**Kick-off: miniature strain wave reducer for gripper fingers**

Our customer rents out small robot arms for fairs, laboratories and film sets. The fingers get knocked, dusty and badly packed, and the arms go out again the next day. The customer needs a size 5 strain wave reducer (half-inch pitch circle) for each finger joint. We will make 1,500 a year.

**Drive**
- Ratio 50 to 1.
- Output 0.4 N m continuous and 0.9 N m peak. The arm's drive limits the torque to that peak.
- The motor gives 12 mN m continuous.
- Output speed 130 rpm on average, 200 rpm at most.
- Life 7,000 hours at continuous torque, without regreasing.
- Backlash at the output no more than 1 arc minute.

**Loads on the output shaft**
- 100 N sideways at the middle of its free length.
- 300 N pushing inward.

**Room**
- 25 x 25 mm across the axis, 34 mm long over everything that belongs to the reducer.
- 40 g at most.

**Fits that already exist**
- Finger pulley: shaft 4 h6, 8.5 mm free length, with a flat leaving 3.6 mm over the outer 7.5 mm.
- Arm link: 20.5 H7 bore. Two M2 screws pass through our flange on one diagonal of a 25 mm hole circle.
- Motor adapter: 17 H7 bore over a pilot 1.5 mm long, then a flat face. Its two M2 screws thread into our flange on the other diagonal.
- Motor shaft: 3 h6.

**Use and care**
- Indoors, with dust and grit. Grease must not leak at either end.
- The customer's technicians must be able to swap a motor with hex keys, without disturbing the output bearing.
- A bent output shaft must be replaceable at the depot while the rest of the reducer is kept.

The maker is a precision turning shop. Its grinders can't follow a profile that isn't round or flat.

# The design

For a gear this small, 0.4 N m is a full load. The other hard demands are the knocks on the shaft, the 1 arc minute, and teeth small enough for a half-inch pitch circle. One arc minute at 6.35 mm radius is 0.0018 mm, so the backlash has to come out through fit and preload. Ordinary tolerances won't do it.

The side load sets the output bearing. With the ball track 7 mm ahead of the flange's front face, the middle of the shaft lies 11.25 mm further out, so 100 N gives 1.13 N m of tilt, on top of 300 N of thrust.

**Teeth and cup**

For 50 to 1 with a two-tooth difference I need 100 teeth on the flexible member and 102 in the fixed ring. On 12.7 mm that is module 0.127. The cam lifts the flexible wall by one module on each side.

A flat version, with a toothed band running in two rings, would be shorter than a 9.9 mm cup. It would also pass the torque through a second mesh with its own play. I have the length and not the backlash, so it is a cup, with its closed end fixed to the output.

The wall must bend twice per input turn for life, so it must be thin. Under the tooth roots it is 0.13 mm. The oval changes the radius there from 6.165 to 5.86 mm, which gives 210,000 x 0.065 x (1/5.86 - 1/6.165), about 115 MPa in a plain wall. Doubling the wall would double that. The roots concentrate it, so they are fully round at 0.1 mm radius. I estimate 350 MPa there from the oval and 430 MPa at peak torque, against an endurance limit near 450 MPa. That is the narrowest margin in the design and it needs a fatigue test.

The round cup measures 12.90 mm over its tips and the ring's tips stand at 12.92 mm, so the cup slides straight through during assembly. Spread by the cam, its teeth stand 0.12 mm deep on the long axis and pass 0.14 mm clear on the short one. Cups and housings are measured over pins, sorted in classes of 0.002 mm and paired for a light preload. The price is that a cup can't be swapped between units without measuring.

The cup is turned from tempered 42CrMo4. Its teeth are broached while the blank is still thick, and only then is it bored and ground thin. A 0.1 mm wall would not stand up to the broach.

**One steel housing**

An aluminium body would be lighter, but it would need a steel ring gear and a steel bearing track pressed in, and each press fit adds runout. The complete reducer in steel comes to about 30 g against 40, so I cut teeth and outer track straight into one 42CrMo4 housing. The teeth are broached and the track is induction hardened and ground. The flange is 22 mm square and the body 20 mm across.

**Carrying the finger's knocks**

Two bought 12 x 18 x 4 bearings side by side would take 8 mm of length with centres only 4 mm apart, so the tilt alone would put 1,125 / 4 = 280 N on each. I use one row of 27 balls, 1.5 mm across, on a 13 mm circle, between pointed tracks that touch each ball at four points, at 45 degrees. The worst contact, adding up the outside loads, carries:
- thrust: 300 / (27 x 0.707) = 16 N
- tilt: 4.37 x 1,125 / (13 x 27 x 0.707) = 20 N
- side load: 4.37 x 100 / (2 x 27 x 0.707) = 11 N

That is 47 N. I estimate a static rating of 700 N radial, which by the same sum allows 80 N per contact.

A split outer ring would let the balls in, but the joint would run through the track. Instead they enter through a slot of 2.1 x 1.55 mm in the housing wall. A grooved plug closes it, held on a ledge by a headless M3 x 0.25 screw. The plug's groove lies 0.02 mm behind the track, so balls cross it unloaded. When the load points at the plug, the two balls beside it take over the missing share, at worst 47 + 47 / 2, or about 70 N per contact.

**From cup to shaft**

Cup and hub meet on a 2 mm spigot, under a clamp plate with three M1.6 screws. Friction alone would hold about 3 x 960 N x 0.12 x 2.3 mm = 0.8 N m even with 12.9 screws, which is less than the peak. So three 1 mm spring pins take the torque: 900 / (3 x 2.3) = 130 N each, against 350 N in single shear. Three more pins drive the output shaft at 61 N each.

A shaft in one piece with the hub would save those last three pins, but a bent shaft would then scrap the bearing track. Mine has its own disc, 14.8 mm across, held by three M2 countersunk screws. It is hardened 420 stainless steel. At the disc the side load gives 100 x 4.25 / 6.28 = 68 MPa in bending, and the peak torque 72 MPa in shear, which I estimate rises to about 100 MPa beside the flat. Together that is at most √(68² + 3 x 100²) = 186 MPa; even doubled at the corners, it is far below the steel's yield point of over 1,000 MPa.

**The input, and swapping motors**

The wave generator rides on the motor shaft and comes out with the motor. Its flexible bearing, 9 x 12.2 x 2.2 mm, is made to order and bonded to an oval steel cam. The oval is milled, since the grinders can't follow it. Two M2 set screws at right angles clamp the cam.

On the way back in, the bearing must spread a cup that nobody can reach. Its leading chamfer is 0.2 mm deep, more than the 0.127 mm lift, and the cup's mouth has a cone 12.3 mm across. Turning the motor slowly takes it in.

I fit no floating coupling. That saves length, but the motor's bearings must centre the cam and take its thrust. I estimate that 0.02 mm off centre doubles the stress in the cup's diaphragm, from 120 to 240 MPa. The pilot and shaft fits alone allow 0.018 + 0.008 = 0.026 mm, or about 280 MPa. Whether the pilot needs a closer tolerance must be worked out before release, with the motor's runout.

**Keeping grit out**

A steel shield pressed into the front leaves 0.1 mm round the hub, with a nitrile lip seal behind it. An 18 x 0.7 mm O-ring in a groove 0.55 mm deep seals against the adapter. Nothing in the reducer stops grease creeping along the motor's shaft, so the motor or adapter needs a shaft seal; I have to ask the customer for it. There are no cables in the reducer, and the solid shaft leaves no way for any.

**Putting it together**

Cup, plate, pins and screws go on the hub at the bench. The hub slides in from the front, the balls follow one by one, then grease, plug and screw. Seal and shield go in next, before the shaft's disc covers them. The disc comes with its pins already pressed in, then its screws. The wave generator and O-ring go in from the rear. Every screw gets thread locker. To change a bent shaft, the depot removes three screws and pulls the disc off its pins; there is 0.8 mm behind its rim for a thin puller, so it is a careful bench job. The pins sit 3 mm deep in the hub and only 1 mm in the disc, so they will probably stay in the hub and have to be drawn with pliers.

**Check against the brief**

- Ratio 50 to 1: met, with the output turning against the input.
- 0.4 and 0.9 N m: pins and shaft hold the peak by calculation; the cup's fatigue, and whether its teeth skip at the peak, are to be tested.
- 12 mN m motor: 0.4 N m needs 8 mN m before losses, so efficiency must reach 67 %. To be tested, with the seal's drag.
- 200 rpm: 10,000 rpm at the input, to be tested.
- 7,000 hours: at 6,500 rpm that is 2.7 thousand million turns. With an estimated rating of 680 N, the flexible bearing may carry 680 / 14 = 49 N. Its real load, from the teeth and from bending ring and cup, has still to be worked out, as has the output bearing's life. To be tested, on one filling of grease.
- 1 arc minute: to be tested on each paired unit.
- 100 N and 300 N: 47 N per contact, up to 70 N beside the plug, against an estimated 80 N; the balls' light preload comes on top and isn't worked out yet; to be tested.
- Size: met, 22 x 22 x 30 mm including the cam's hub, against 25 x 25 x 34.
- Mass: met by estimate, 30 g.
- Link, adapter, pulley and motor shaft fits: met, with a 20.5 h7 band, a 17 h7 pilot 1.5 mm long, a 4 h6 shaft 8.5 mm long with 3.6 mm over its 7.5 mm flat, a 3 H7 bore, and both screw pairs on the 25 mm circle.
- Dust and grease: missed at the motor's shaft until it has a seal; the rest is to be tested.
- Motor swap: the set screws take a hex key and the output bearing stays closed; the blind re-entry is to be tested.
- Shaft replacement: the shaft is a separate piece; pulling it without harm to the bearing is to be tested.
- 1,500 a year: suits turning from bar, with pairing by hand.

Two things the customer should know. The gear isn't self-locking, and I expect it to back-drive at about 0.25 N m, so a finger can let go without power. It also has no slipping clutch, so the 0.9 N m limit depends on the arm's drive.

A dropped load can hurt someone, so before release each finger's motor needs a brake that springs shut without power, holds 0.4 N m at the output and slips under a slow push before the teeth carry more than 0.9 N m. A sharp knock can still exceed that, since it must first spin up the motor's rotor through the gear. So far this need is missed, and the brake isn't in the model that follows. Its torque has still to be worked out, between holding and slipping and with the gear's own friction counted in, and so has its room on the customer's motor. After that its holding and slipping, and the teeth under knocks, are to be tested.

design.py (build123d, millimetres) builds the pieces and their assembly, and ends with product, the parts list, where each made piece names the folder of its shop programs. Its other words: bodies: what moves as one, the first standing still; joins: how the copies of a body hold; joints: a tree, each at 0 in the pose drawn; flexible: thin and springy; couples: gears, screws, belts and cables; order: each copy with the way it comes from, and how far; show: about six seconds of the product at work; stands: false if it is held, hung or bolted down; mounted: what a wall, door or bench holds; hosted: borne by the machine named in part_of; bends: pressed aside as the other moves; part_of: the larger machine; yearly: how many are made in a year; spec: the ratings, loads, sizes and flows of such a product; turn: leaves its place by turning.

FILE: design.py
"""Size 5 strain wave gearhead, 50 to 1, with a screwed-on output shaft and an open input for the user's motor."""

from math import cos, radians, sin, sqrt, tan

from build123d import *

# Each piece is built about Z, which points to the output. A name that ends in _Z is a station on that axis,
# measured from the flange's front face. Angles run from the near side upward.

# Housing, outside
FLANGE_SIDE = 22
FLANGE_D = 29
FLANGE_T = 3
BAND_D = 20.5  # h7, locates the gearhead in the robot's link
BAND_L = 1.7
BAND_STEP = 0.3
BODY_D = 20
BODY_L = 11.7
EDGE, FINE_EDGE = 0.2, 0.1
ROOT_R = 0.2
LEAD_IN = 0.3
CORNER_CIRCLE = 25
MOUNT_HOLE = 2.2  # clearance for M2
MOUNT_ANGLES = (135, 315)
ADAPTER_ANGLES = (45, 225)  # tapped M2 for the motor adapter
PILOT_D = 17  # h7, centres the motor adapter
PILOT_L = 1.5
REAR_Z = -FLANGE_T - PILOT_L
O_RING_BORE, O_RING_CORD = 18, 0.7
O_GROOVE_D, O_GROOVE_W, O_GROOVE_DEPTH = 18.2, 1, 0.55  # the ring is stretched onto the inner wall

# Screws and fits
M2, M2_PITCH = 2, 0.4
M1_6, M1_6_PITCH = 1.6, 0.35
HEAD_RIM = 0.1  # the land round a countersunk head
DRILL_POINT = 140
SPIGOT_PLAY = 0.005  # comes off both ground spigots, which alone centre the cup and the output shaft

# Gear: S-shaped teeth with fully round roots. The cup flares toward its mouth, and where these steep flanks bear,
# more lift only slides them along each other: straight teeth touch over the whole face, up to 30 degrees from the long axis.
RATIO = 50
CUP_TEETH = 2 * RATIO
RING_TEETH = CUP_TEETH + 2
MODULE = 0.127  # size 5 has a pitch circle of half an inch
LIFT = MODULE  # how far the cam spreads the cup on each side, in the plane of its balls
CUP_ROOT_D, CUP_TIP_D = 12.46, 12.9
CUP_ROOT_R, CUP_LEAN = 0.1, 12  # a space's root, and the straight flank that leaves it
CUP_TIP_R, CUP_TIP_H = 0.1, 0.03  # the flank rounds off over this height
RING_TIP_D, RING_ROOT_D = CUP_TIP_D + 0.02, 13.3  # the round cup slides straight through the ring's tips
RING_ROOT_R, RING_LEAN, RING_FLANK_R = 0.077, 5, 0.3  # a space's root, and the arched flank that leaves it; no backlash
RING_TEETH_L, RING_MOUTH_SINK = 2.7, 0.6  # between their two chamfers the teeth bear 0.9 each side of the cam's balls

# Housing, inside
RELIEF_D = 18  # grease room round the cup
RELIEF_FROM_Z, RELIEF_TO_Z = 0, 4.7
RELIEF_CORNER = 0.5
RUN_OUT_D = 15.5  # run-out of the ring's teeth
LAND_D = 13.4
LAND_TO_Z = 8.8
FRONT_ROOM_D = 15

# Four-point output bearing with a full row of balls
RACE_Z = 7
BALL_D, BALL_COUNT, BALL_CIRCLE = 1.5, 27, 13
RACE_R = 0.8  # each flank of the pointed arch touches the ball at 45 degrees
RACE_OFFSET = (RACE_R - BALL_D / 2) / sqrt(2)

# Loading hole: a headless screw presses the plug's round head onto a flat ledge, well outside the raceway.
# Under the ledge an oblong slot takes the balls in and keys the plug's shank.
LOAD_ANGLE = 31
LOAD_SINK_D = 4
LOAD_SCREW_TURN = 30  # of its cross recess
LOAD_SCREW_D, LOAD_SCREW_R = 3, 9.9
LOAD_SCREW_L, LOAD_PITCH = 1.4, 0.25  # four turns of a fine thread in the thin wall
LOAD_CORE = LOAD_SCREW_D - LOAD_PITCH
SLOT_L, SLOT_W, SLOT_CORNER = 2.1, BALL_D + 0.05, 0.5  # its long sides cross the track squarely, and their edges are honed
SLOT_OFFSET = 0.1  # toward the output, so that the plug goes in one way only
PLUG_BACK_R = LOAD_SCREW_R - LOAD_SCREW_L
PLUG_HEAD_D, PLUG_HEAD_L, PLUG_L = LOAD_CORE - 0.1, 0.8, 1.7
PLUG_PLAY, PLUG_CORNER = 0.01, 0.6  # the shank is ground to suit its slot
PLUG_RELIEF = 0.02  # its groove lies behind the raceway by more than that play can shift it, so the balls pass it unloaded
LEDGE_R = PLUG_BACK_R - PLUG_HEAD_L
LOAD_THREAD_R = PLUG_BACK_R - 0.4

# Output hub
HUB_D = 12.6
HUB_Z = 5.6
HUB_FRONT_D, HUB_FRONT_Z = 14, 12.7
HUB_STEP_Z = 9.2  # the wide end gives the disc screws their wall and the seal its ground track
SEAL_LEAD, SEAL_LEAD_L = 0.25, 0.5  # the cone that opens the seal's lip
HUB_L = HUB_FRONT_Z - HUB_Z
HUB_PILOT_D, HUB_PILOT_DEPTH = 5, 2.2  # H7
CUP_PILOT_D, CUP_PILOT_L = 2, 1.6  # the hub's spigot, through the cup's H7 hole into the clamp plate
DISC_TAP_DEPTH, DISC_DRILL_DEPTH = 3.4, 4.1
CUP_TAP_DEPTH, CUP_DRILL_DEPTH = 2.6, 3.3

# Front shield, and the lip seal in its skirt
SHIELD_SEAT_D = 18
SHIELD_PRESS = 0.03  # shield and seat are both ground, to H6/p6
SHIELD_Z = 9.7
SHIELD_L = 2.2
SHIELD_T = 0.5
SHIELD_BORE = HUB_FRONT_D + 0.2  # a narrow gap keeps grit off the lip
SEAL_D, SEAL_W = 17, 1.5
SEAL_WALL, SEAL_LIP_T, SEAL_LIP_L, SEAL_GRIP = 0.4, 0.25, 1.2, 0.15  # the lip's bore is smaller than the hub by the grip
SEAL_Z = SHIELD_Z + SHIELD_L - SHIELD_T

# Output shaft: three screws hold the disc down, and three pins between them take the torque
DISC_D, DISC_T = 14.8, 1.3
SHAFT_D, SHAFT_L = 4, 8.5  # h6
FLAT_DEPTH, FLAT_L = 0.4, 7.5
SPIGOT_L = 1.5
DISC_CIRCLE, DISC_SCREWS = 9.8, 3
DISC_SINK_D = 3.8
DISC_SCREW_HEAD = 3.5
DISC_SCREW_L = 4
DISC_SCREW_NECK = HEAD_RIM + (DISC_SCREW_HEAD - M2) / 2
DISC_SCREW_Z = HUB_FRONT_Z + DISC_T - (DISC_SINK_D - DISC_SCREW_HEAD) / 2 + HEAD_RIM
DISC_PIN_SOCKET = 1  # the pins are pressed onto these flat floors first, and the hub pushes them the same way
DISC_PIN_DEPTH = 3.6  # the hub's holes have room for the longest pin
OUTPUT_ANGLE = 80 * 360 / CUP_TEETH  # of the flat and the screw in line with it

# Flexspline
CUP_BORE = 12.2
CUP_WALL, DIAPHRAGM_T = 0.1, 0.08
DIAPHRAGM_ROOT_T, DIAPHRAGM_TAPER_D = 0.12, 9.5  # inside this circle it thickens toward the boss
MOUTH_Z = REAR_Z + 0.2  # the turning cup stays clear of an adapter that lies on the pilot's face
CUP_L = HUB_Z - MOUTH_Z
CUP_TEETH_L, CUP_TEETH_RUN = 3.2, 0.6
CUP_CORNER_R = 0.3
CUP_LEAD, CUP_LEAD_L = 0.05, 0.2  # the cone in the mouth that takes the wave generator in; it ends behind the bearing
BOSS_D, BOSS_T = 7, 0.8
BOSS_BLEND = 0.3

# Clamp plate, with three screws and three pins in turn on one circle
PLATE_D, PLATE_T, PLATE_BORE = 7.6, 1.2, CUP_PILOT_D + 0.05
PLATE_RIM_R = 0.3  # keeps the rim off the flexing diaphragm
PLATE_Z = HUB_Z - BOSS_T - PLATE_T
CUP_CIRCLE, CUP_SCREWS = 4.6, 3
CUP_SCREW_HOLE, CUP_SCREW_L = 1.7, 4
CUP_SCREW_START, PIN_START = 0, 60
PIN_D, PIN_L, PIN_WALL, PIN_HOLE = 1, 4, 0.2, 1.1
PIN_SINK_D = 1.4  # wider than a free pin
CUP_PIN_DEPTH = PIN_L - BOSS_T - PLATE_T
PIN_RINGS = ((CUP_CIRCLE, CUP_SCREWS, PLATE_Z), (DISC_CIRCLE, DISC_SCREWS, HUB_FRONT_Z + DISC_PIN_SOCKET - PIN_L))

# Wave generator
CAM_D = 9  # the flexible bearing's bore while it is round
CAM_GAP = 0.03  # for retaining compound on the short axis; on the long axis the cam fills the bore
WAVE_W = 2.2
WAVE_Z = MOUTH_Z + 0.2
WAVE_BALL_D, WAVE_BALLS = 1.2, 17
WAVE_CIRCLE = (CAM_D + CUP_BORE) / 2
WAVE_RING_T = 0.35  # thin, since the balls also carry the force that bends the outer ring oval
WAVE_NOSE = 0.2  # the outer ring's leading chamfer is deeper than the lift, so the oval ring spreads the round cup by itself
CAGE_T, CAGE_PLAY = 0.5, 0.03
CAM_SHOULDER_D, CAM_SHOULDER_L = 9.7, 0.5
CAM_HUB_D, CAM_HUB_L = 7, 3.4
MOTOR_SHAFT_D = 3  # H7 for an h6 motor shaft
SET_SCREW_L, SET_SCREW_AT, SET_SCREW_ANGLES = 2, -1.7, (0, 90)
CAM_OVAL = (CAM_D - CAM_GAP, LIFT + CAM_GAP / 2)

AXIS_HEIGHT = FLANGE_SIDE / 2


def polar(r, angle):
    return r * cos(radians(angle)), r * sin(radians(angle))


def bolt_circle(d, count, start=0):
    return [polar(d / 2, start + k * 360 / count) for k in range(count)]


def half_section(*corners):
    """The half section of a turned piece through (diameter, z) corners."""
    with BuildSketch(Plane.XZ) as section:
        with BuildLine():
            Polyline(*[(d / 2, z) for d, z in corners], close=True)
        make_face()
    return section.sketch


def rims(piece, *places):
    """The round edges about Z at these (diameter, z)."""
    return [e for e in piece.edges().filter_by(GeomType.CIRCLE) for d, z in places
            if abs(e.radius - d / 2) < 1e-4 and (e.arc_center - Vector(0, 0, z)).length < 1e-4]


def raceway(x, z):
    """The ball track's section about (x, z): four arcs that make two pointed arches."""
    with BuildSketch(Plane.XZ) as track:
        with Locations((x, z)):
            Rectangle(2 * RACE_R, 2 * RACE_R)
        for across in (-1, 1):
            for along in (-1, 1):
                with Locations((x + across * RACE_OFFSET, z + along * RACE_OFFSET)):
                    Circle(RACE_R, mode=Mode.INTERSECT)
    return track.sketch


def blind_hole(d, depth, drill_d=None, drill_depth=None, sink=FINE_EDGE):
    """The solid of a chamfered hole that ends in the drill's point; a thread stands at its major diameter."""
    drill_d, drill_depth = drill_d or d, drill_depth or depth
    point = drill_d / 2 / tan(radians(DRILL_POINT / 2))
    core = [(drill_d, -depth), (drill_d, -drill_depth)] if drill_d < d else []
    with BuildPart() as hole:
        revolve(half_section((0, 0), (d + 2 * sink, 0), (d, -sink), (d, -depth), *core, (0, -drill_depth - point)), Axis.Z)
    return hole.part


def ring_tooth_spaces():
    """The circular spline's bore with its tooth spaces; a space lies on X."""
    with BuildSketch() as space:
        with BuildLine():
            root = CenterArc((RING_ROOT_D / 2 - RING_ROOT_R, 0), RING_ROOT_R, RING_LEAN - 90, 180 - 2 * RING_LEAN)
            flank = JernArc(root @ 1, root % 1, RING_FLANK_R, -30)
            mirror(flank, about=Plane.XZ)
            Line(flank @ 1, ((flank @ 1).X, -(flank @ 1).Y))
        make_face()
    with BuildSketch() as spaces:
        Circle(RING_TIP_D / 2)
        with PolarLocations(0, RING_TEETH):
            add(space.sketch)
    return spaces.sketch


def cup_tooth_spaces():
    """The spaces between the cup's teeth; a tooth lies on X."""
    with BuildSketch() as space:
        with BuildLine():
            root = CenterArc((CUP_ROOT_D / 2 + CUP_ROOT_R, 0), CUP_ROOT_R, 270 - CUP_LEAN, 2 * CUP_LEAN - 180)
            flank = PolarLine(root @ 1, CUP_TIP_D / 2 - CUP_TIP_H - (root @ 1).X, CUP_LEAN, length_mode=LengthMode.HORIZONTAL)
            tip = JernArc(flank @ 1, flank % 1, CUP_TIP_R, 30)
            mirror([flank, tip], about=Plane.XZ)
            Line(tip @ 1, ((tip @ 1).X, -(tip @ 1).Y))
        make_face()
    with BuildSketch() as spaces:
        with PolarLocations(0, CUP_TEETH, 180 / CUP_TEETH):
            add(space.sketch)
    return spaces.sketch


def oval_arcs(d, lift=LIFT):
    """Centre, radius and middle angle of four quarter arcs as long as a circle of diameter d, spread by lift on X."""
    centre = lift / (1 - sqrt(0.5))
    return [(polar(centre * way, angle), d / 2 - (centre - lift) * way, angle)
            for angle, way in ((0, 1), (90, -1), (180, 1), (270, -1))]


def oval(d, lift=LIFT):
    """That oval as a face, its long axis on X."""
    with BuildSketch() as face:
        with BuildLine():
            for centre, r, middle in oval_arcs(d, lift):
                CenterArc(centre, r, middle - 45, 90)
        make_face()
    return face.sketch


def wave_ball_places():
    """The centres of the flexible bearing's balls, evenly spaced along their oval."""
    arcs = oval_arcs(WAVE_CIRCLE)
    path = Wire([Edge.make_circle(r, Plane((*centre, WAVE_W / 2)), middle - 45, middle + 45) for centre, r, middle in arcs])
    first = arcs[0][1] / (4 * WAVE_CIRCLE)
    return [path.position_at((first + k / WAVE_BALLS) % 1) for k in range(WAVE_BALLS)]


def loading_plane(r):
    """Across the loading hole at radius r: its Z points outward, its X along the gear's axis."""
    return Plane((*polar(r, LOAD_ANGLE), RACE_Z), x_dir=(0, 0, 1), z_dir=(*polar(1, LOAD_ANGLE), 0))


def set_screw_plane(angle):
    """Where a set screw enters the cam's hub."""
    return Plane((*polar(CAM_HUB_D / 2, angle), SET_SCREW_AT), x_dir=(0, 0, 1), z_dir=(*polar(1, angle), 0))


def make_housing():
    """Body, flange, circular spline and outer raceway in one piece. Origin: the flange's front face."""
    teeth_end = REAR_Z + RING_TEETH_L
    with BuildPart() as housing:
        # Square flange with turned corners
        with BuildSketch():
            Rectangle(FLANGE_SIDE, FLANGE_SIDE)
            Circle(FLANGE_D / 2, mode=Mode.INTERSECT)
        extrude(amount=-FLANGE_T)
        chamfer(housing.edges().filter_by(Axis.Z, reverse=True), EDGE)
        for angles, d in ((MOUNT_ANGLES, MOUNT_HOLE), (ADAPTER_ANGLES, M2)):
            with Locations(*[polar(CORNER_CIRCLE / 2, angle) for angle in angles]):
                Hole(d / 2)
            chamfer([e for e in housing.edges(Select.LAST).filter_by(GeomType.CIRCLE) if e.is_closed], EDGE)

        # Rear pilot, locating band and body
        revolve(half_section((0, REAR_Z), (PILOT_D, REAR_Z), (PILOT_D, 0), (BAND_D, 0), (BAND_D, BAND_L),
                             (BODY_D, BAND_L + BAND_STEP), (BODY_D, BODY_L), (0, BODY_L)), Axis.Z)
        fillet(rims(housing, (BAND_D, 0)), ROOT_R)

        # Tooth bore, grease room, bearing land and shield seat
        revolve(half_section(
            (0, REAR_Z), (RING_TIP_D, REAR_Z), (RING_TIP_D, teeth_end), (RUN_OUT_D, teeth_end), (RUN_OUT_D, RELIEF_FROM_Z),
            (RELIEF_D, RELIEF_FROM_Z), (RELIEF_D, RELIEF_TO_Z), (LAND_D, RELIEF_TO_Z), (LAND_D, LAND_TO_Z),
            (FRONT_ROOM_D, LAND_TO_Z), (FRONT_ROOM_D, SHIELD_Z), (SHIELD_SEAT_D, SHIELD_Z), (SHIELD_SEAT_D, BODY_L),
            (0, BODY_L)), Axis.Z, mode=Mode.SUBTRACT)
        chamfer(rims(housing, (BODY_D, BODY_L)), EDGE)
        chamfer(rims(housing, (SHIELD_SEAT_D, BODY_L)), FINE_EDGE)
        chamfer(rims(housing, (PILOT_D, REAR_Z), (RING_TIP_D, teeth_end), (LAND_D, LAND_TO_Z)), LEAD_IN)
        chamfer(rims(housing, (RING_TIP_D, REAR_Z)), RING_MOUTH_SINK)
        chamfer(rims(housing, (RELIEF_D, RELIEF_FROM_Z), (RELIEF_D, RELIEF_TO_Z)), RELIEF_CORNER)

        # O-ring groove in the rear face
        with BuildSketch(Plane.XY.offset(-FLANGE_T)):
            Circle(O_GROOVE_D / 2 + O_GROOVE_W)
            Circle(O_GROOVE_D / 2, mode=Mode.SUBTRACT)
        extrude(amount=O_GROOVE_DEPTH, mode=Mode.SUBTRACT)

        # Circular spline
        with BuildSketch(Plane.XY.offset(REAR_Z)):
            add(ring_tooth_spaces())
        extrude(amount=RING_TEETH_L, mode=Mode.SUBTRACT)

        # Outer raceway, the plug's tapped hole and ledge, and the slot that the balls go in by
        revolve(raceway(BALL_CIRCLE / 2, RACE_Z), Axis.Z, mode=Mode.SUBTRACT)
        with Locations(loading_plane(BODY_D / 2)):
            CounterSinkHole(LOAD_SCREW_D / 2, LOAD_SINK_D / 2, BODY_D / 2 - LOAD_THREAD_R, 90)
            Hole(LOAD_CORE / 2, BODY_D / 2 - LEDGE_R)
        with BuildSketch(loading_plane(LEDGE_R)):
            with Locations((SLOT_OFFSET, 0)):
                RectangleRounded(SLOT_L, SLOT_W, SLOT_CORNER)
        extrude(amount=BALL_CIRCLE / 2 - LEDGE_R, mode=Mode.SUBTRACT)
    return housing.part


def make_output_hub():
    """Inner race, with the cup on its rear face and the output shaft on its front. Origin: the rear face."""
    with BuildPart() as hub:
        floor, step, spigot = HUB_L - HUB_PILOT_DEPTH, HUB_STEP_Z - HUB_Z, CUP_PILOT_D - SPIGOT_PLAY
        revolve(half_section((0, -CUP_PILOT_L), (spigot, -CUP_PILOT_L), (spigot, 0), (HUB_D, 0), (HUB_D, step), (HUB_FRONT_D, step),
                             (HUB_FRONT_D, HUB_L - SEAL_LEAD_L), (HUB_FRONT_D - 2 * SEAL_LEAD, HUB_L),
                             (HUB_PILOT_D, HUB_L), (HUB_PILOT_D, floor), (0, floor)), Axis.Z)
        chamfer(rims(hub, (spigot, -CUP_PILOT_L), (HUB_D, 0), (HUB_PILOT_D, HUB_L)), LEAD_IN)
        chamfer(rims(hub, (HUB_FRONT_D, step)), FINE_EDGE)
        revolve(raceway(BALL_CIRCLE / 2, RACE_Z - HUB_Z), Axis.Z, mode=Mode.SUBTRACT)
        with Locations((0, 0, HUB_L)), PolarLocations(DISC_CIRCLE / 2, DISC_SCREWS):
            add(blind_hole(M2, DISC_TAP_DEPTH, M2 - M2_PITCH, DISC_DRILL_DEPTH), mode=Mode.SUBTRACT)
        with Locations((0, 0, HUB_L)), PolarLocations(DISC_CIRCLE / 2, DISC_SCREWS, PIN_START):
            add(blind_hole(PIN_D, DISC_PIN_DEPTH, sink=(PIN_SINK_D - PIN_D) / 2), mode=Mode.SUBTRACT)
        with PolarLocations(CUP_CIRCLE / 2, CUP_SCREWS, CUP_SCREW_START):
            add(blind_hole(M1_6, CUP_TAP_DEPTH, M1_6 - M1_6_PITCH, CUP_DRILL_DEPTH), (180, 0, 0), mode=Mode.SUBTRACT)
        with PolarLocations(CUP_CIRCLE / 2, CUP_SCREWS, PIN_START):
            add(blind_hole(PIN_D, CUP_PIN_DEPTH), (180, 0, 0), mode=Mode.SUBTRACT)
    return hub.part


def make_loading_plug():
    """Guides the balls across the slot, which keys it; the screw clamps its head. Origin: its back; X lies along the gear's axis."""
    with BuildPart() as plug:
        with BuildSketch():
            Circle(PLUG_HEAD_D / 2)
        extrude(amount=-PLUG_HEAD_L)
        with BuildSketch(Plane.XY.offset(-PLUG_HEAD_L)):
            with Locations((SLOT_OFFSET, 0)):
                RectangleRounded(SLOT_L - PLUG_PLAY, SLOT_W - PLUG_PLAY, PLUG_CORNER)
        extrude(amount=PLUG_HEAD_L - PLUG_L)
        chamfer(plug.faces().sort_by(Axis.Z)[0].edges(), FINE_EDGE)
        revolve(raceway(0, BALL_CIRCLE / 2 + PLUG_RELIEF - PLUG_BACK_R), Axis((0, 0, -PLUG_BACK_R), (1, 0, 0)), mode=Mode.SUBTRACT)
    return plug.part


def make_front_shield():
    """Covers the bearing and holds the lip seal. Origin: the skirt's end, on the housing's shoulder."""
    outside, back = SHIELD_SEAT_D + SHIELD_PRESS, SHIELD_L - SHIELD_T
    with BuildPart() as shield:
        revolve(half_section((SEAL_D, 0), (outside, 0), (outside, SHIELD_L), (SHIELD_BORE, SHIELD_L),
                             (SHIELD_BORE, back), (SEAL_D, back)), Axis.Z)
        chamfer(rims(shield, (outside, 0)), EDGE)
        chamfer(rims(shield, (SEAL_D, 0), (outside, SHIELD_L), (SHIELD_BORE, back)), FINE_EDGE)
    return shield.part


def make_lip_seal():
    """A springless rubber lip that leans toward the grease; its steel insert is left out, simplified. Origin: its back."""
    lip, heel, inside = HUB_FRONT_D - SEAL_GRIP, HUB_FRONT_D + 2 * SEAL_WALL, SEAL_D - 2 * SEAL_WALL
    with BuildPart() as seal:
        revolve(half_section((heel, 0), (SEAL_D, 0), (SEAL_D, -SEAL_W), (inside, -SEAL_W), (inside, -SEAL_WALL),
                             (heel + 2 * SEAL_LIP_T, -SEAL_WALL), (lip + 2 * SEAL_LIP_T, -SEAL_LIP_L),
                             (lip, SEAL_LIP_T - SEAL_LIP_L), (heel, -SEAL_LIP_T)), Axis.Z)
        chamfer(rims(seal, (SEAL_D, 0)), EDGE)
    return seal.part


def make_output_shaft():
    """Shaft, disc and centring spigot. Origin: the face that lies on the hub."""
    spigot, end = HUB_PILOT_D - SPIGOT_PLAY, DISC_T + SHAFT_L
    with BuildPart() as shaft:
        revolve(half_section((0, -SPIGOT_L), (spigot, -SPIGOT_L), (spigot, 0), (DISC_D, 0), (DISC_D, DISC_T),
                             (SHAFT_D, DISC_T), (SHAFT_D, end), (0, end)), Axis.Z)
        chamfer(rims(shaft, (spigot, -SPIGOT_L), (SHAFT_D, end)), LEAD_IN)
        chamfer(rims(shaft, (DISC_D, DISC_T)), EDGE)
        chamfer(rims(shaft, (DISC_D, 0)), FINE_EDGE)
        fillet(rims(shaft, (SHAFT_D, DISC_T)), ROOT_R)
        with Locations((SHAFT_D / 2 - FLAT_DEPTH, 0, end)):
            Box(SHAFT_D, SHAFT_D, FLAT_L, align=(Align.MIN, Align.CENTER, Align.MAX), mode=Mode.SUBTRACT)
        with Locations((0, 0, DISC_T)), PolarLocations(DISC_CIRCLE / 2, DISC_SCREWS):
            CounterSinkHole(MOUNT_HOLE / 2, DISC_SINK_D / 2, DISC_T, 90)
        with BuildSketch():
            with PolarLocations(DISC_CIRCLE / 2, DISC_SCREWS, PIN_START):
                Circle(PIN_D / 2)
        extrude(amount=DISC_PIN_SOCKET, mode=Mode.SUBTRACT)
        chamfer(shaft.edges(Select.LAST).group_by(Axis.Z)[0], FINE_EDGE)
    return shaft.part


def make_flexspline():
    """The thin cup, round as it is made; the wave generator springs its mouth oval and into mesh. Origin: the boss's outer face."""
    barrel, outer, inner = CUP_BORE + 2 * CUP_WALL, DIAPHRAGM_T - BOSS_T, -BOSS_T
    root, teeth_end = DIAPHRAGM_ROOT_T - BOSS_T, CUP_TEETH_L - CUP_L
    with BuildPart() as cup:
        revolve(half_section(
            (CUP_PILOT_D, 0), (BOSS_D, 0), (BOSS_D, root), (DIAPHRAGM_TAPER_D, outer), (barrel, outer),
            (barrel, teeth_end + CUP_TEETH_RUN), (CUP_TIP_D, teeth_end), (CUP_TIP_D, -CUP_L),
            (CUP_BORE + 2 * CUP_LEAD, -CUP_L), (CUP_BORE, CUP_LEAD_L - CUP_L), (CUP_BORE, inner), (CUP_PILOT_D, inner)), Axis.Z)
        fillet(rims(cup, (barrel, outer)), CUP_CORNER_R + CUP_WALL)
        fillet(rims(cup, (CUP_BORE, inner)), CUP_CORNER_R)
        fillet(rims(cup, (BOSS_D, root)), BOSS_BLEND)
        chamfer(rims(cup, (CUP_PILOT_D, 0), (CUP_TIP_D, -CUP_L)), FINE_EDGE)
        with BuildSketch(Plane.XY.offset(-CUP_L)):
            add(cup_tooth_spaces())
        extrude(amount=CUP_TEETH_L + CUP_TEETH_RUN, mode=Mode.SUBTRACT)
        with PolarLocations(CUP_CIRCLE / 2, CUP_SCREWS, CUP_SCREW_START):
            Hole(CUP_SCREW_HOLE / 2, BOSS_T)
        with Locations((0, 0, inner)), PolarLocations(CUP_CIRCLE / 2, CUP_SCREWS, PIN_START):
            add(blind_hole(PIN_D, BOSS_T), (180, 0, 0), mode=Mode.SUBTRACT)
    return cup.part


def make_clamp_plate():
    """Slips over the hub's spigot and presses the cup's boss on the hub. Origin: the face under the screw heads."""
    with BuildPart() as plate:
        revolve(half_section((PLATE_BORE, 0), (PLATE_D, 0), (PLATE_D, PLATE_T), (PLATE_BORE, PLATE_T)), Axis.Z)
        chamfer(rims(plate, (PLATE_BORE, PLATE_T)), FINE_EDGE)
        fillet(rims(plate, (PLATE_D, PLATE_T)), PLATE_RIM_R)
        with PolarLocations(CUP_CIRCLE / 2, CUP_SCREWS, CUP_SCREW_START):
            Hole(CUP_SCREW_HOLE / 2)
        with PolarLocations(CUP_CIRCLE / 2, CUP_SCREWS, PIN_START):
            add(blind_hole(PIN_HOLE, PLATE_T, sink=(PIN_SINK_D - PIN_HOLE) / 2), (180, 0, 0), mode=Mode.SUBTRACT)
    return plate.part


def make_cam():
    """The oval, its shoulder and the hub that clamps on the motor shaft. Origin: the oval's rear face."""
    front = WAVE_W + CAM_SHOULDER_L
    with BuildPart() as cam:
        extrude(oval(*CAM_OVAL), WAVE_W)
        chamfer(cam.faces().sort_by(Axis.Z)[0].edges(), EDGE)
        with BuildSketch(Plane.XY.offset(WAVE_W)):
            Circle(CAM_SHOULDER_D / 2)
        extrude(amount=CAM_SHOULDER_L)
        with BuildSketch():
            Circle(CAM_HUB_D / 2)
        extrude(amount=-CAM_HUB_L)
        Hole(MOTOR_SHAFT_D / 2)
        chamfer(rims(cam, (MOTOR_SHAFT_D, -CAM_HUB_L)), LEAD_IN)
        chamfer(rims(cam, (CAM_HUB_D, -CAM_HUB_L), (MOTOR_SHAFT_D, front)), EDGE)
        for angle in SET_SCREW_ANGLES:
            with BuildSketch(set_screw_plane(angle)):
                Circle(M2 / 2)
            extrude(amount=-CAM_HUB_D / 2, mode=Mode.SUBTRACT)
    return cam.part


def make_wave_bearing_inner_ring():
    """Round as it is sold; it takes the cam's oval for good when it is sprung on and bonded."""
    with BuildPart() as ring:
        extrude(oval(CAM_D + 2 * WAVE_RING_T), WAVE_W)
        extrude(oval(CAM_D), WAVE_W, mode=Mode.SUBTRACT)
        for centre, r, middle in oval_arcs(WAVE_CIRCLE):
            start = Plane((*centre, WAVE_W / 2), x_dir=(*polar(1, middle - 45), 0), z_dir=(*polar(1, middle - 135), 0))
            with BuildSketch(start):
                with Locations((r, 0)):
                    Circle(WAVE_BALL_D / 2)
            revolve(axis=Axis((*centre, 0), (0, 0, 1)), revolution_arc=90, mode=Mode.SUBTRACT)
    return ring.part


def make_wave_bearing_outer_ring():
    """Turns and flexes with the cup. Round as it is made: the balls on the long axis stand LIFT into it."""
    bore = CUP_BORE - 2 * WAVE_RING_T
    with BuildPart() as ring:
        revolve(half_section((bore, 0), (CUP_BORE, 0), (CUP_BORE, WAVE_W), (bore, WAVE_W)), Axis.Z)
        chamfer(rims(ring, (CUP_BORE, 0)), FINE_EDGE)
        chamfer(rims(ring, (CUP_BORE, WAVE_W)), WAVE_NOSE)
        with Locations((0, 0, WAVE_W / 2)):
            Torus(WAVE_CIRCLE / 2, WAVE_BALL_D / 2, mode=Mode.SUBTRACT)
    return ring.part


def make_wave_bearing_cage():
    """A crown that snaps over the balls from the cup's side."""
    with BuildPart() as cage:
        with BuildSketch(Plane.XY.offset(WAVE_W)):
            add(oval(WAVE_CIRCLE + CAGE_T))
            add(oval(WAVE_CIRCLE - CAGE_T), mode=Mode.SUBTRACT)
        extrude(amount=-(WAVE_W / 2 + WAVE_BALL_D / 4))
        with Locations(*wave_ball_places()):
            Sphere(WAVE_BALL_D / 2 + CAGE_PLAY, mode=Mode.SUBTRACT)
    return cage.part


def make_ball(d):
    with BuildPart() as ball:
        Sphere(d / 2)
    return ball.part


def cross_recess(head_d):
    """The recess in a screw's top face, which lies on XY."""
    wings, depth = 0.65 * head_d, 0.3 * head_d
    with BuildPart() as recess:
        for plane in (Plane.XZ, Plane.YZ):
            with BuildSketch(plane):
                Polygon((-wings / 2, 0), (-wings / 6, -depth), (wings / 6, -depth), (wings / 2, 0), align=None)
            extrude(amount=wings / 10, both=True)
        with BuildSketch():
            RegularPolygon(wings / 3, 4)
        with BuildSketch(Plane.XY.offset(-depth)):
            RegularPolygon(wings / 8, 4)
        loft()
    return recess.part


def make_disc_screw():
    """M2 with a small 90 degree head and a cross recess. Origin: the top of the head."""
    with BuildPart() as screw:
        revolve(half_section((0, 0), (DISC_SCREW_HEAD, 0), (DISC_SCREW_HEAD, -HEAD_RIM), (M2, -DISC_SCREW_NECK),
                             (M2, -DISC_SCREW_L), (0, -DISC_SCREW_L)), Axis.Z)
        chamfer(rims(screw, (M2, -DISC_SCREW_L)), EDGE)
        fillet(rims(screw, (DISC_SCREW_HEAD, 0)), HEAD_RIM / 2)
        add(cross_recess(DISC_SCREW_HEAD), mode=Mode.SUBTRACT)
    return screw.part


def make_plug_screw():
    """Headless, with a flat point and a cross recess. Origin: its top face."""
    with BuildPart() as screw:
        Cylinder(LOAD_SCREW_D / 2, LOAD_SCREW_L, align=(Align.CENTER, Align.CENTER, Align.MAX))
        chamfer(rims(screw, (LOAD_SCREW_D, 0), (LOAD_SCREW_D, -LOAD_SCREW_L)), LOAD_PITCH / 2)
        add(cross_recess(LOAD_SCREW_D), mode=Mode.SUBTRACT)
    return screw.part


def make_cup_screw():
    """ISO 4762 M1.6. Origin: under the head."""
    head_d, key, socket = 3, 1.5, 0.9
    with BuildPart() as screw:
        revolve(half_section((0, M1_6), (head_d, M1_6), (head_d, 0), (M1_6, 0), (M1_6, -CUP_SCREW_L), (0, -CUP_SCREW_L)), Axis.Z)
        chamfer(rims(screw, (head_d, M1_6), (M1_6, -CUP_SCREW_L)), M1_6_PITCH / 2)
        with BuildSketch(Plane.XY.offset(M1_6)):
            RegularPolygon(key / 2, 6, major_radius=False)
        extrude(amount=-socket, mode=Mode.SUBTRACT)
    return screw.part


def make_set_screw():
    """ISO 4026 M2. Origin: its top face."""
    key, socket = 0.9, 0.8
    with BuildPart() as screw:
        Cylinder(M2 / 2, SET_SCREW_L, align=(Align.CENTER, Align.CENTER, Align.MAX))
        chamfer(rims(screw, (M2, -SET_SCREW_L)), 0.25)
        with BuildSketch():
            RegularPolygon(key / 2, 6, major_radius=False)
        extrude(amount=-socket, mode=Mode.SUBTRACT)
    return screw.part


def make_spring_pin():
    """ISO 8752 slotted spring pin, as it sits in its hole."""
    with BuildPart() as pin:
        revolve(half_section((PIN_D - 2 * PIN_WALL, 0), (PIN_D, 0), (PIN_D, PIN_L), (PIN_D - 2 * PIN_WALL, PIN_L)), Axis.Z)
        chamfer(rims(pin, (PIN_D, 0), (PIN_D, PIN_L)), PIN_WALL / 2)
        Box(PIN_D, PIN_WALL / 2, PIN_L, align=(Align.MIN, Align.CENTER, Align.MIN), mode=Mode.SUBTRACT)
    return pin.part


def make_o_ring():
    with BuildPart() as ring:
        Torus((O_RING_BORE + O_RING_CORD) / 2, O_RING_CORD / 2)
    return ring.part


GEAR = Location(Plane((0, 0, AXIS_HEIGHT), x_dir=(0, -1, 0), z_dir=(-1, 0, 0)))
OUTPUT = GEAR * Rot(0, 0, OUTPUT_ANGLE)
WAVE = GEAR * Pos(0, 0, WAVE_Z)
BALL_STEP = 360 / BALL_COUNT

if __name__ == "__main__":
    output_ball, wave_ball = make_ball(BALL_D), make_ball(WAVE_BALL_D)
    disc_screw = make_disc_screw()
    cup_screw, spring_pin, set_screw = make_cup_screw(), make_spring_pin(), make_set_screw()
    assembly = Compound(children=[
        GEAR * make_housing(),  # Housing-1
        GEAR * Pos(0, 0, SHIELD_Z) * make_front_shield(),  # Front shield-1
        GEAR * Pos(0, 0, SEAL_Z) * make_lip_seal(),  # Lip seal-1
        GEAR * loading_plane(PLUG_BACK_R).location * make_loading_plug(),  # Loading plug-1
        GEAR * loading_plane(LOAD_SCREW_R).location * Rot(0, 0, LOAD_SCREW_TURN) * make_plug_screw(),  # Plug screw-1
        GEAR * Pos(0, 0, O_GROOVE_DEPTH - FLANGE_T - O_RING_CORD / 2) * make_o_ring(),  # O-ring-1
        *[GEAR * Pos(0, 0, RACE_Z) * place * output_ball for place in PolarLocations(BALL_CIRCLE / 2, BALL_COUNT, LOAD_ANGLE)],  # Output ball
        OUTPUT * Pos(0, 0, HUB_Z) * make_output_hub(),  # Output hub-1
        OUTPUT * Pos(0, 0, HUB_FRONT_Z) * make_output_shaft(),  # Output shaft-1
        *[OUTPUT * Pos(0, 0, DISC_SCREW_Z) * place * disc_screw for place in PolarLocations(DISC_CIRCLE / 2, DISC_SCREWS)],  # Disc screw
        OUTPUT * Pos(0, 0, HUB_Z) * make_flexspline(),  # Flexspline-1
        OUTPUT * Pos(0, 0, PLATE_Z) * make_clamp_plate(),  # Clamp plate-1
        *[OUTPUT * Pos(0, 0, PLATE_Z) * place * Rot(180, 0, 0) * cup_screw for place in PolarLocations(CUP_CIRCLE / 2, CUP_SCREWS, CUP_SCREW_START)],  # Cup screw
        *[OUTPUT * Pos(0, 0, z) * place * spring_pin for d, count, z in PIN_RINGS for place in PolarLocations(d / 2, count, PIN_START)],  # Spring pin
        WAVE * make_cam(),  # Cam-1
        *[WAVE * set_screw_plane(angle).location * set_screw for angle in SET_SCREW_ANGLES],  # Set screw
        WAVE * make_wave_bearing_inner_ring(),  # Wave bearing inner ring-1
        WAVE * make_wave_bearing_outer_ring(),  # Wave bearing outer ring-1
        WAVE * make_wave_bearing_cage(),  # Wave bearing cage-1
        *[WAVE * Pos(place) * wave_ball for place in wave_ball_places()],  # Wave bearing ball
    ])


def copies(piece, count):
    return [f"{piece}-{k + 1}" for k in range(count)]


def screw_thread(d, pitch, neck, length):
    return [{"male": True, "d": d, "pitch": pitch, "from": [0, 0, -neck], "to": [0, 0, -length]}]


def outward(angle):
    """The radial direction at that angle, in the product's frame."""
    return [0, -cos(radians(angle)), sin(radians(angle))]


CENTRE = [0, 0, AXIS_HEIGHT]
SHAFT_MIDDLE = [-HUB_FRONT_Z - DISC_T - SHAFT_L / 2, 0, AXIS_HEIGHT]
FRONT, REAR = [-1, 0, 0], [1, 0, 0]
OUTWARD = outward(LOAD_ANGLE)
PINS = copies("Spring pin", CUP_SCREWS + DISC_SCREWS)
CUP_PINS, DISC_PINS = PINS[:CUP_SCREWS], PINS[CUP_SCREWS:]
WAVE_BEARING = f"flexible thin-ring ball bearing 9 x 12.2 x 2.2 for a wave generator, {WAVE_BALLS} balls of {WAVE_BALL_D}, P4, nylon cage"
WAVE_BEARING_INSIDE = ["Wave bearing inner ring-1", "Wave bearing cage-1", *copies("Wave bearing ball", WAVE_BALLS)]

product = {
    "name": "Miniature strain wave gearhead, size 5, 50 to 1",
    "yearly": 1500,
    "part_of": "robot joint with its servo motor",
    "pieces": {
        # The ring's teeth keep the tempered bar's 32 HRC, and the cup's are a little harder; the raceway is induction hardened
        "Housing": {"folder": "housing", "material": "alloy steel 42CrMo4", "finish": "blackened steel"},
        "Front shield": {"folder": "front_shield", "material": "free-cutting steel 11SMnPb30", "finish": "blackened steel"},
        "Loading plug": {"folder": "loading_plug", "material": "bearing steel 100Cr6", "finish": "steel"},
        "Output hub": {"folder": "output_hub", "material": "bearing steel 100Cr6", "finish": "blackened steel"},
        "Output shaft": {"folder": "output_shaft", "material": "stainless steel 420", "finish": "stainless steel"},
        "Flexspline": {"folder": "flexspline", "material": "alloy steel 42CrMo4", "finish": "steel", "flexible": True},
        "Clamp plate": {"folder": "clamp_plate", "material": "steel C45", "finish": "steel"},
        "Cam": {"folder": "cam", "material": "steel C45", "finish": "steel"},
        "Output ball": {"bought": f"BALL {BALL_D}"},
        # The plug screw, the lip seal and the wave bearing are made to order by their trades, and are no catalogue sizes
        "Plug screw": {"bought": "headless screw M3x0.25 x 1.4, flat point, cross recess PH0", "material": "stainless steel 304",
                       "finish": "stainless steel", "threads": screw_thread(LOAD_SCREW_D, LOAD_PITCH, 0, LOAD_SCREW_L)},
        "Lip seal": {"bought": "springless rotary lip seal 14 x 17 x 1.5, NBR on a steel insert", "material": "rubber NBR", "finish": "black rubber"},
        "Disc screw": {"bought": "miniature countersunk screw M2 x 4, cross recess PH0, head 3.5", "material": "stainless steel 304",
                       "finish": "stainless steel", "threads": screw_thread(M2, M2_PITCH, DISC_SCREW_NECK, DISC_SCREW_L)},
        "Cup screw": {"bought": f"ISO4762 M1.6x{CUP_SCREW_L}"},
        "Spring pin": {"bought": "slotted spring pin ISO 8752 1 x 4, heavy duty, 0.7 kN", "material": "spring steel", "finish": "blackened steel"},
        "Set screw": {"bought": f"ISO4026 M2x{SET_SCREW_L}"},
        "O-ring": {"bought": f"ORING {O_RING_BORE}x{O_RING_CORD}", "material": "rubber NBR"},
        "Wave bearing inner ring": {"bought": WAVE_BEARING, "material": "bearing steel 100Cr6", "finish": "steel"},
        "Wave bearing outer ring": {"bought": WAVE_BEARING, "material": "bearing steel 100Cr6", "finish": "steel", "flexible": True},
        "Wave bearing ball": {"bought": WAVE_BEARING, "material": "bearing steel 100Cr6", "finish": "chrome"},
        "Wave bearing cage": {"bought": WAVE_BEARING, "material": "PA6", "finish": "#d9c9a0 plastic"},
    },
    # Each row of balls orbits at under half its inner ring's speed; here the output balls stand with the housing,
    # and the wave bearing's balls and cage ride with the cam
    "bodies": {
        "housing": ["Housing-1"],
        "output": ["Output hub-1", "Output shaft-1", "Flexspline-1", "Clamp plate-1", "Wave bearing outer ring-1",
                   *copies("Disc screw", DISC_SCREWS), *copies("Cup screw", CUP_SCREWS), *PINS],
        "wave generator": ["Cam-1", *copies("Set screw", len(SET_SCREW_ANGLES)), *WAVE_BEARING_INSIDE],
    },
    # Every screw is also locked with thread locker
    "joins": [
        ["Front shield-1", "Housing-1", "press"],
        ["Lip seal-1", "Front shield-1", "press"],
        ["O-ring-1", "Housing-1", "press"],  # its stretch and grease hold it until the user's adapter squeezes it; drawn free
        ["Wave bearing inner ring-1", "Cam-1", "glue"],  # against the cam's shoulder, with retaining compound
        *[[pin, piece, "press"] for pin in CUP_PINS for piece in ("Output hub-1", "Flexspline-1")],
        *[[pin, piece, "press"] for pin in DISC_PINS for piece in ("Output hub-1", "Output shaft-1")],
    ],
    # The user's motor shaft carries the wave generator and takes its thrust; the gearhead has no drive, cable or board of its own
    "joints": [
        {"name": "input", "type": "hinge", "on": "housing", "moves": "wave generator", "at": [-WAVE_Z, 0, AXIS_HEIGHT], "axis": FRONT, "hosted": True},
        {"name": "output", "type": "hinge", "on": "housing", "moves": "output", "at": [-RACE_Z, 0, AXIS_HEIGHT], "axis": FRONT},
    ],
    # The cam spreads the cup: its teeth stand 0.12 deep in the housing's on the long axis, and pass 0.1 clear or more on the short one.
    # The teeth that mesh are the cup's and the housing's, and the cam reaches the cup only through its bearing
    "couples": [{"follows": "output", "drive": "input", "ratio": (CUP_TEETH - RING_TEETH) / CUP_TEETH,
                 "between": ["Flexspline-1", "Cam-1"]}],
    # The balls bend the outer ring oval, and it bends the cup that grips it; both are drawn round
    "bends": [["Wave bearing outer ring-1", ball] for ball in copies("Wave bearing ball", WAVE_BALLS)],
    # Cups and housings are sorted by their size over pins in classes of 0.002, and paired for a light preload of the teeth;
    # any cam within 0.01 on its long radius suits them. The output balls are graded for a light preload.
    # Teeth, both bearings and the seal's lip are greased for life as they go together.
    "order": [
        {"put": ["Housing-1"]},
        # On the bench the spigot centres cup and plate; the spring pins follow, and give to what their drilled holes are off
        {"group": "hub", "steps": [
            {"put": ["Output hub-1"]},
            {"put": ["Flexspline-1"], "from": REAR, "travel": 4},
            {"put": ["Clamp plate-1"], "from": REAR, "travel": 12},
            {"put": CUP_PINS, "from": REAR, "travel": 14},
            {"put": copies("Cup screw", CUP_SCREWS), "from": REAR, "travel": 14}]},
        {"put": ["@hub"], "from": FRONT, "travel": 18},  # gripped by the hub's wide end; the round cup passes the ring's teeth at any angle
        *[{"put": [f"Output ball-{k + 1}"], "turn": {"at": CENTRE, "axis": FRONT, "angle": -k * BALL_STEP}, "from": OUTWARD, "travel": 6}
          for k in range(BALL_COUNT - 1, 0, -1)],
        {"put": ["Output ball-1"], "from": OUTWARD, "travel": 6},
        {"put": ["Loading plug-1"], "from": OUTWARD, "travel": 5},
        {"put": ["Plug screw-1"], "from": OUTWARD, "travel": 4},  # tightened to 0.1 N m
        {"group": "seal", "steps": [{"put": ["Front shield-1"]}, {"put": ["Lip seal-1"], "from": REAR, "travel": 3}]},
        {"put": ["@seal"], "from": FRONT, "travel": 5},
        {"group": "shaft", "steps": [{"put": ["Output shaft-1"]}, {"put": DISC_PINS, "from": REAR, "travel": 4}]},
        {"put": ["@shaft"], "from": FRONT, "travel": 5},
        {"put": copies("Disc screw", DISC_SCREWS), "from": FRONT, "travel": 14},
        {"group": "wave generator", "steps": [
            {"put": ["Cam-1"]},
            {"put": ["Wave bearing outer ring-1", *WAVE_BEARING_INSIDE], "from": REAR, "travel": 8},
            # The set screws are only started here; they are drawn as the user tightens them on the motor shaft
            *[{"put": [f"Set screw-{k + 1}"], "from": outward(a), "travel": 5} for k, a in enumerate(SET_SCREW_ANGLES)]]},
        {"put": ["@wave generator"], "from": REAR, "travel": 6},  # turned slowly as it enters
        {"put": ["O-ring-1"], "from": REAR, "travel": 7},
    ],
    "show": [{"move": {"input": RATIO * 360}, "seconds": 4, "steady": True}, {"move": {"input": RATIO * 180}, "seconds": 2, "steady": True}],
    "stands": False,
    "mounted": ["Housing-1"],
    "spec": {
        "grams": 30,
        "size": [30, FLANGE_SIDE, FLANGE_SIDE],
        "mates": [["Housing-1", f"PCD {CORNER_CIRCLE}"]],
        # 0.4 N m rated at the output asks 12 mN m of the user's motor
        "work": [{"drive": "input", "by": "motor", "out": "output", "travel": 360 / RATIO, "newtons": 400, "rated": 12}],
        "loads": [{"joint": "output", "newton_metres": 0.9},
                  {"on": "Output shaft-1", "newtons": 100, "way": [0, 0, -1], "at": SHAFT_MIDDLE},
                  {"on": "Output shaft-1", "newtons": 300, "way": REAR, "at": SHAFT_MIDDLE}],
    },
}
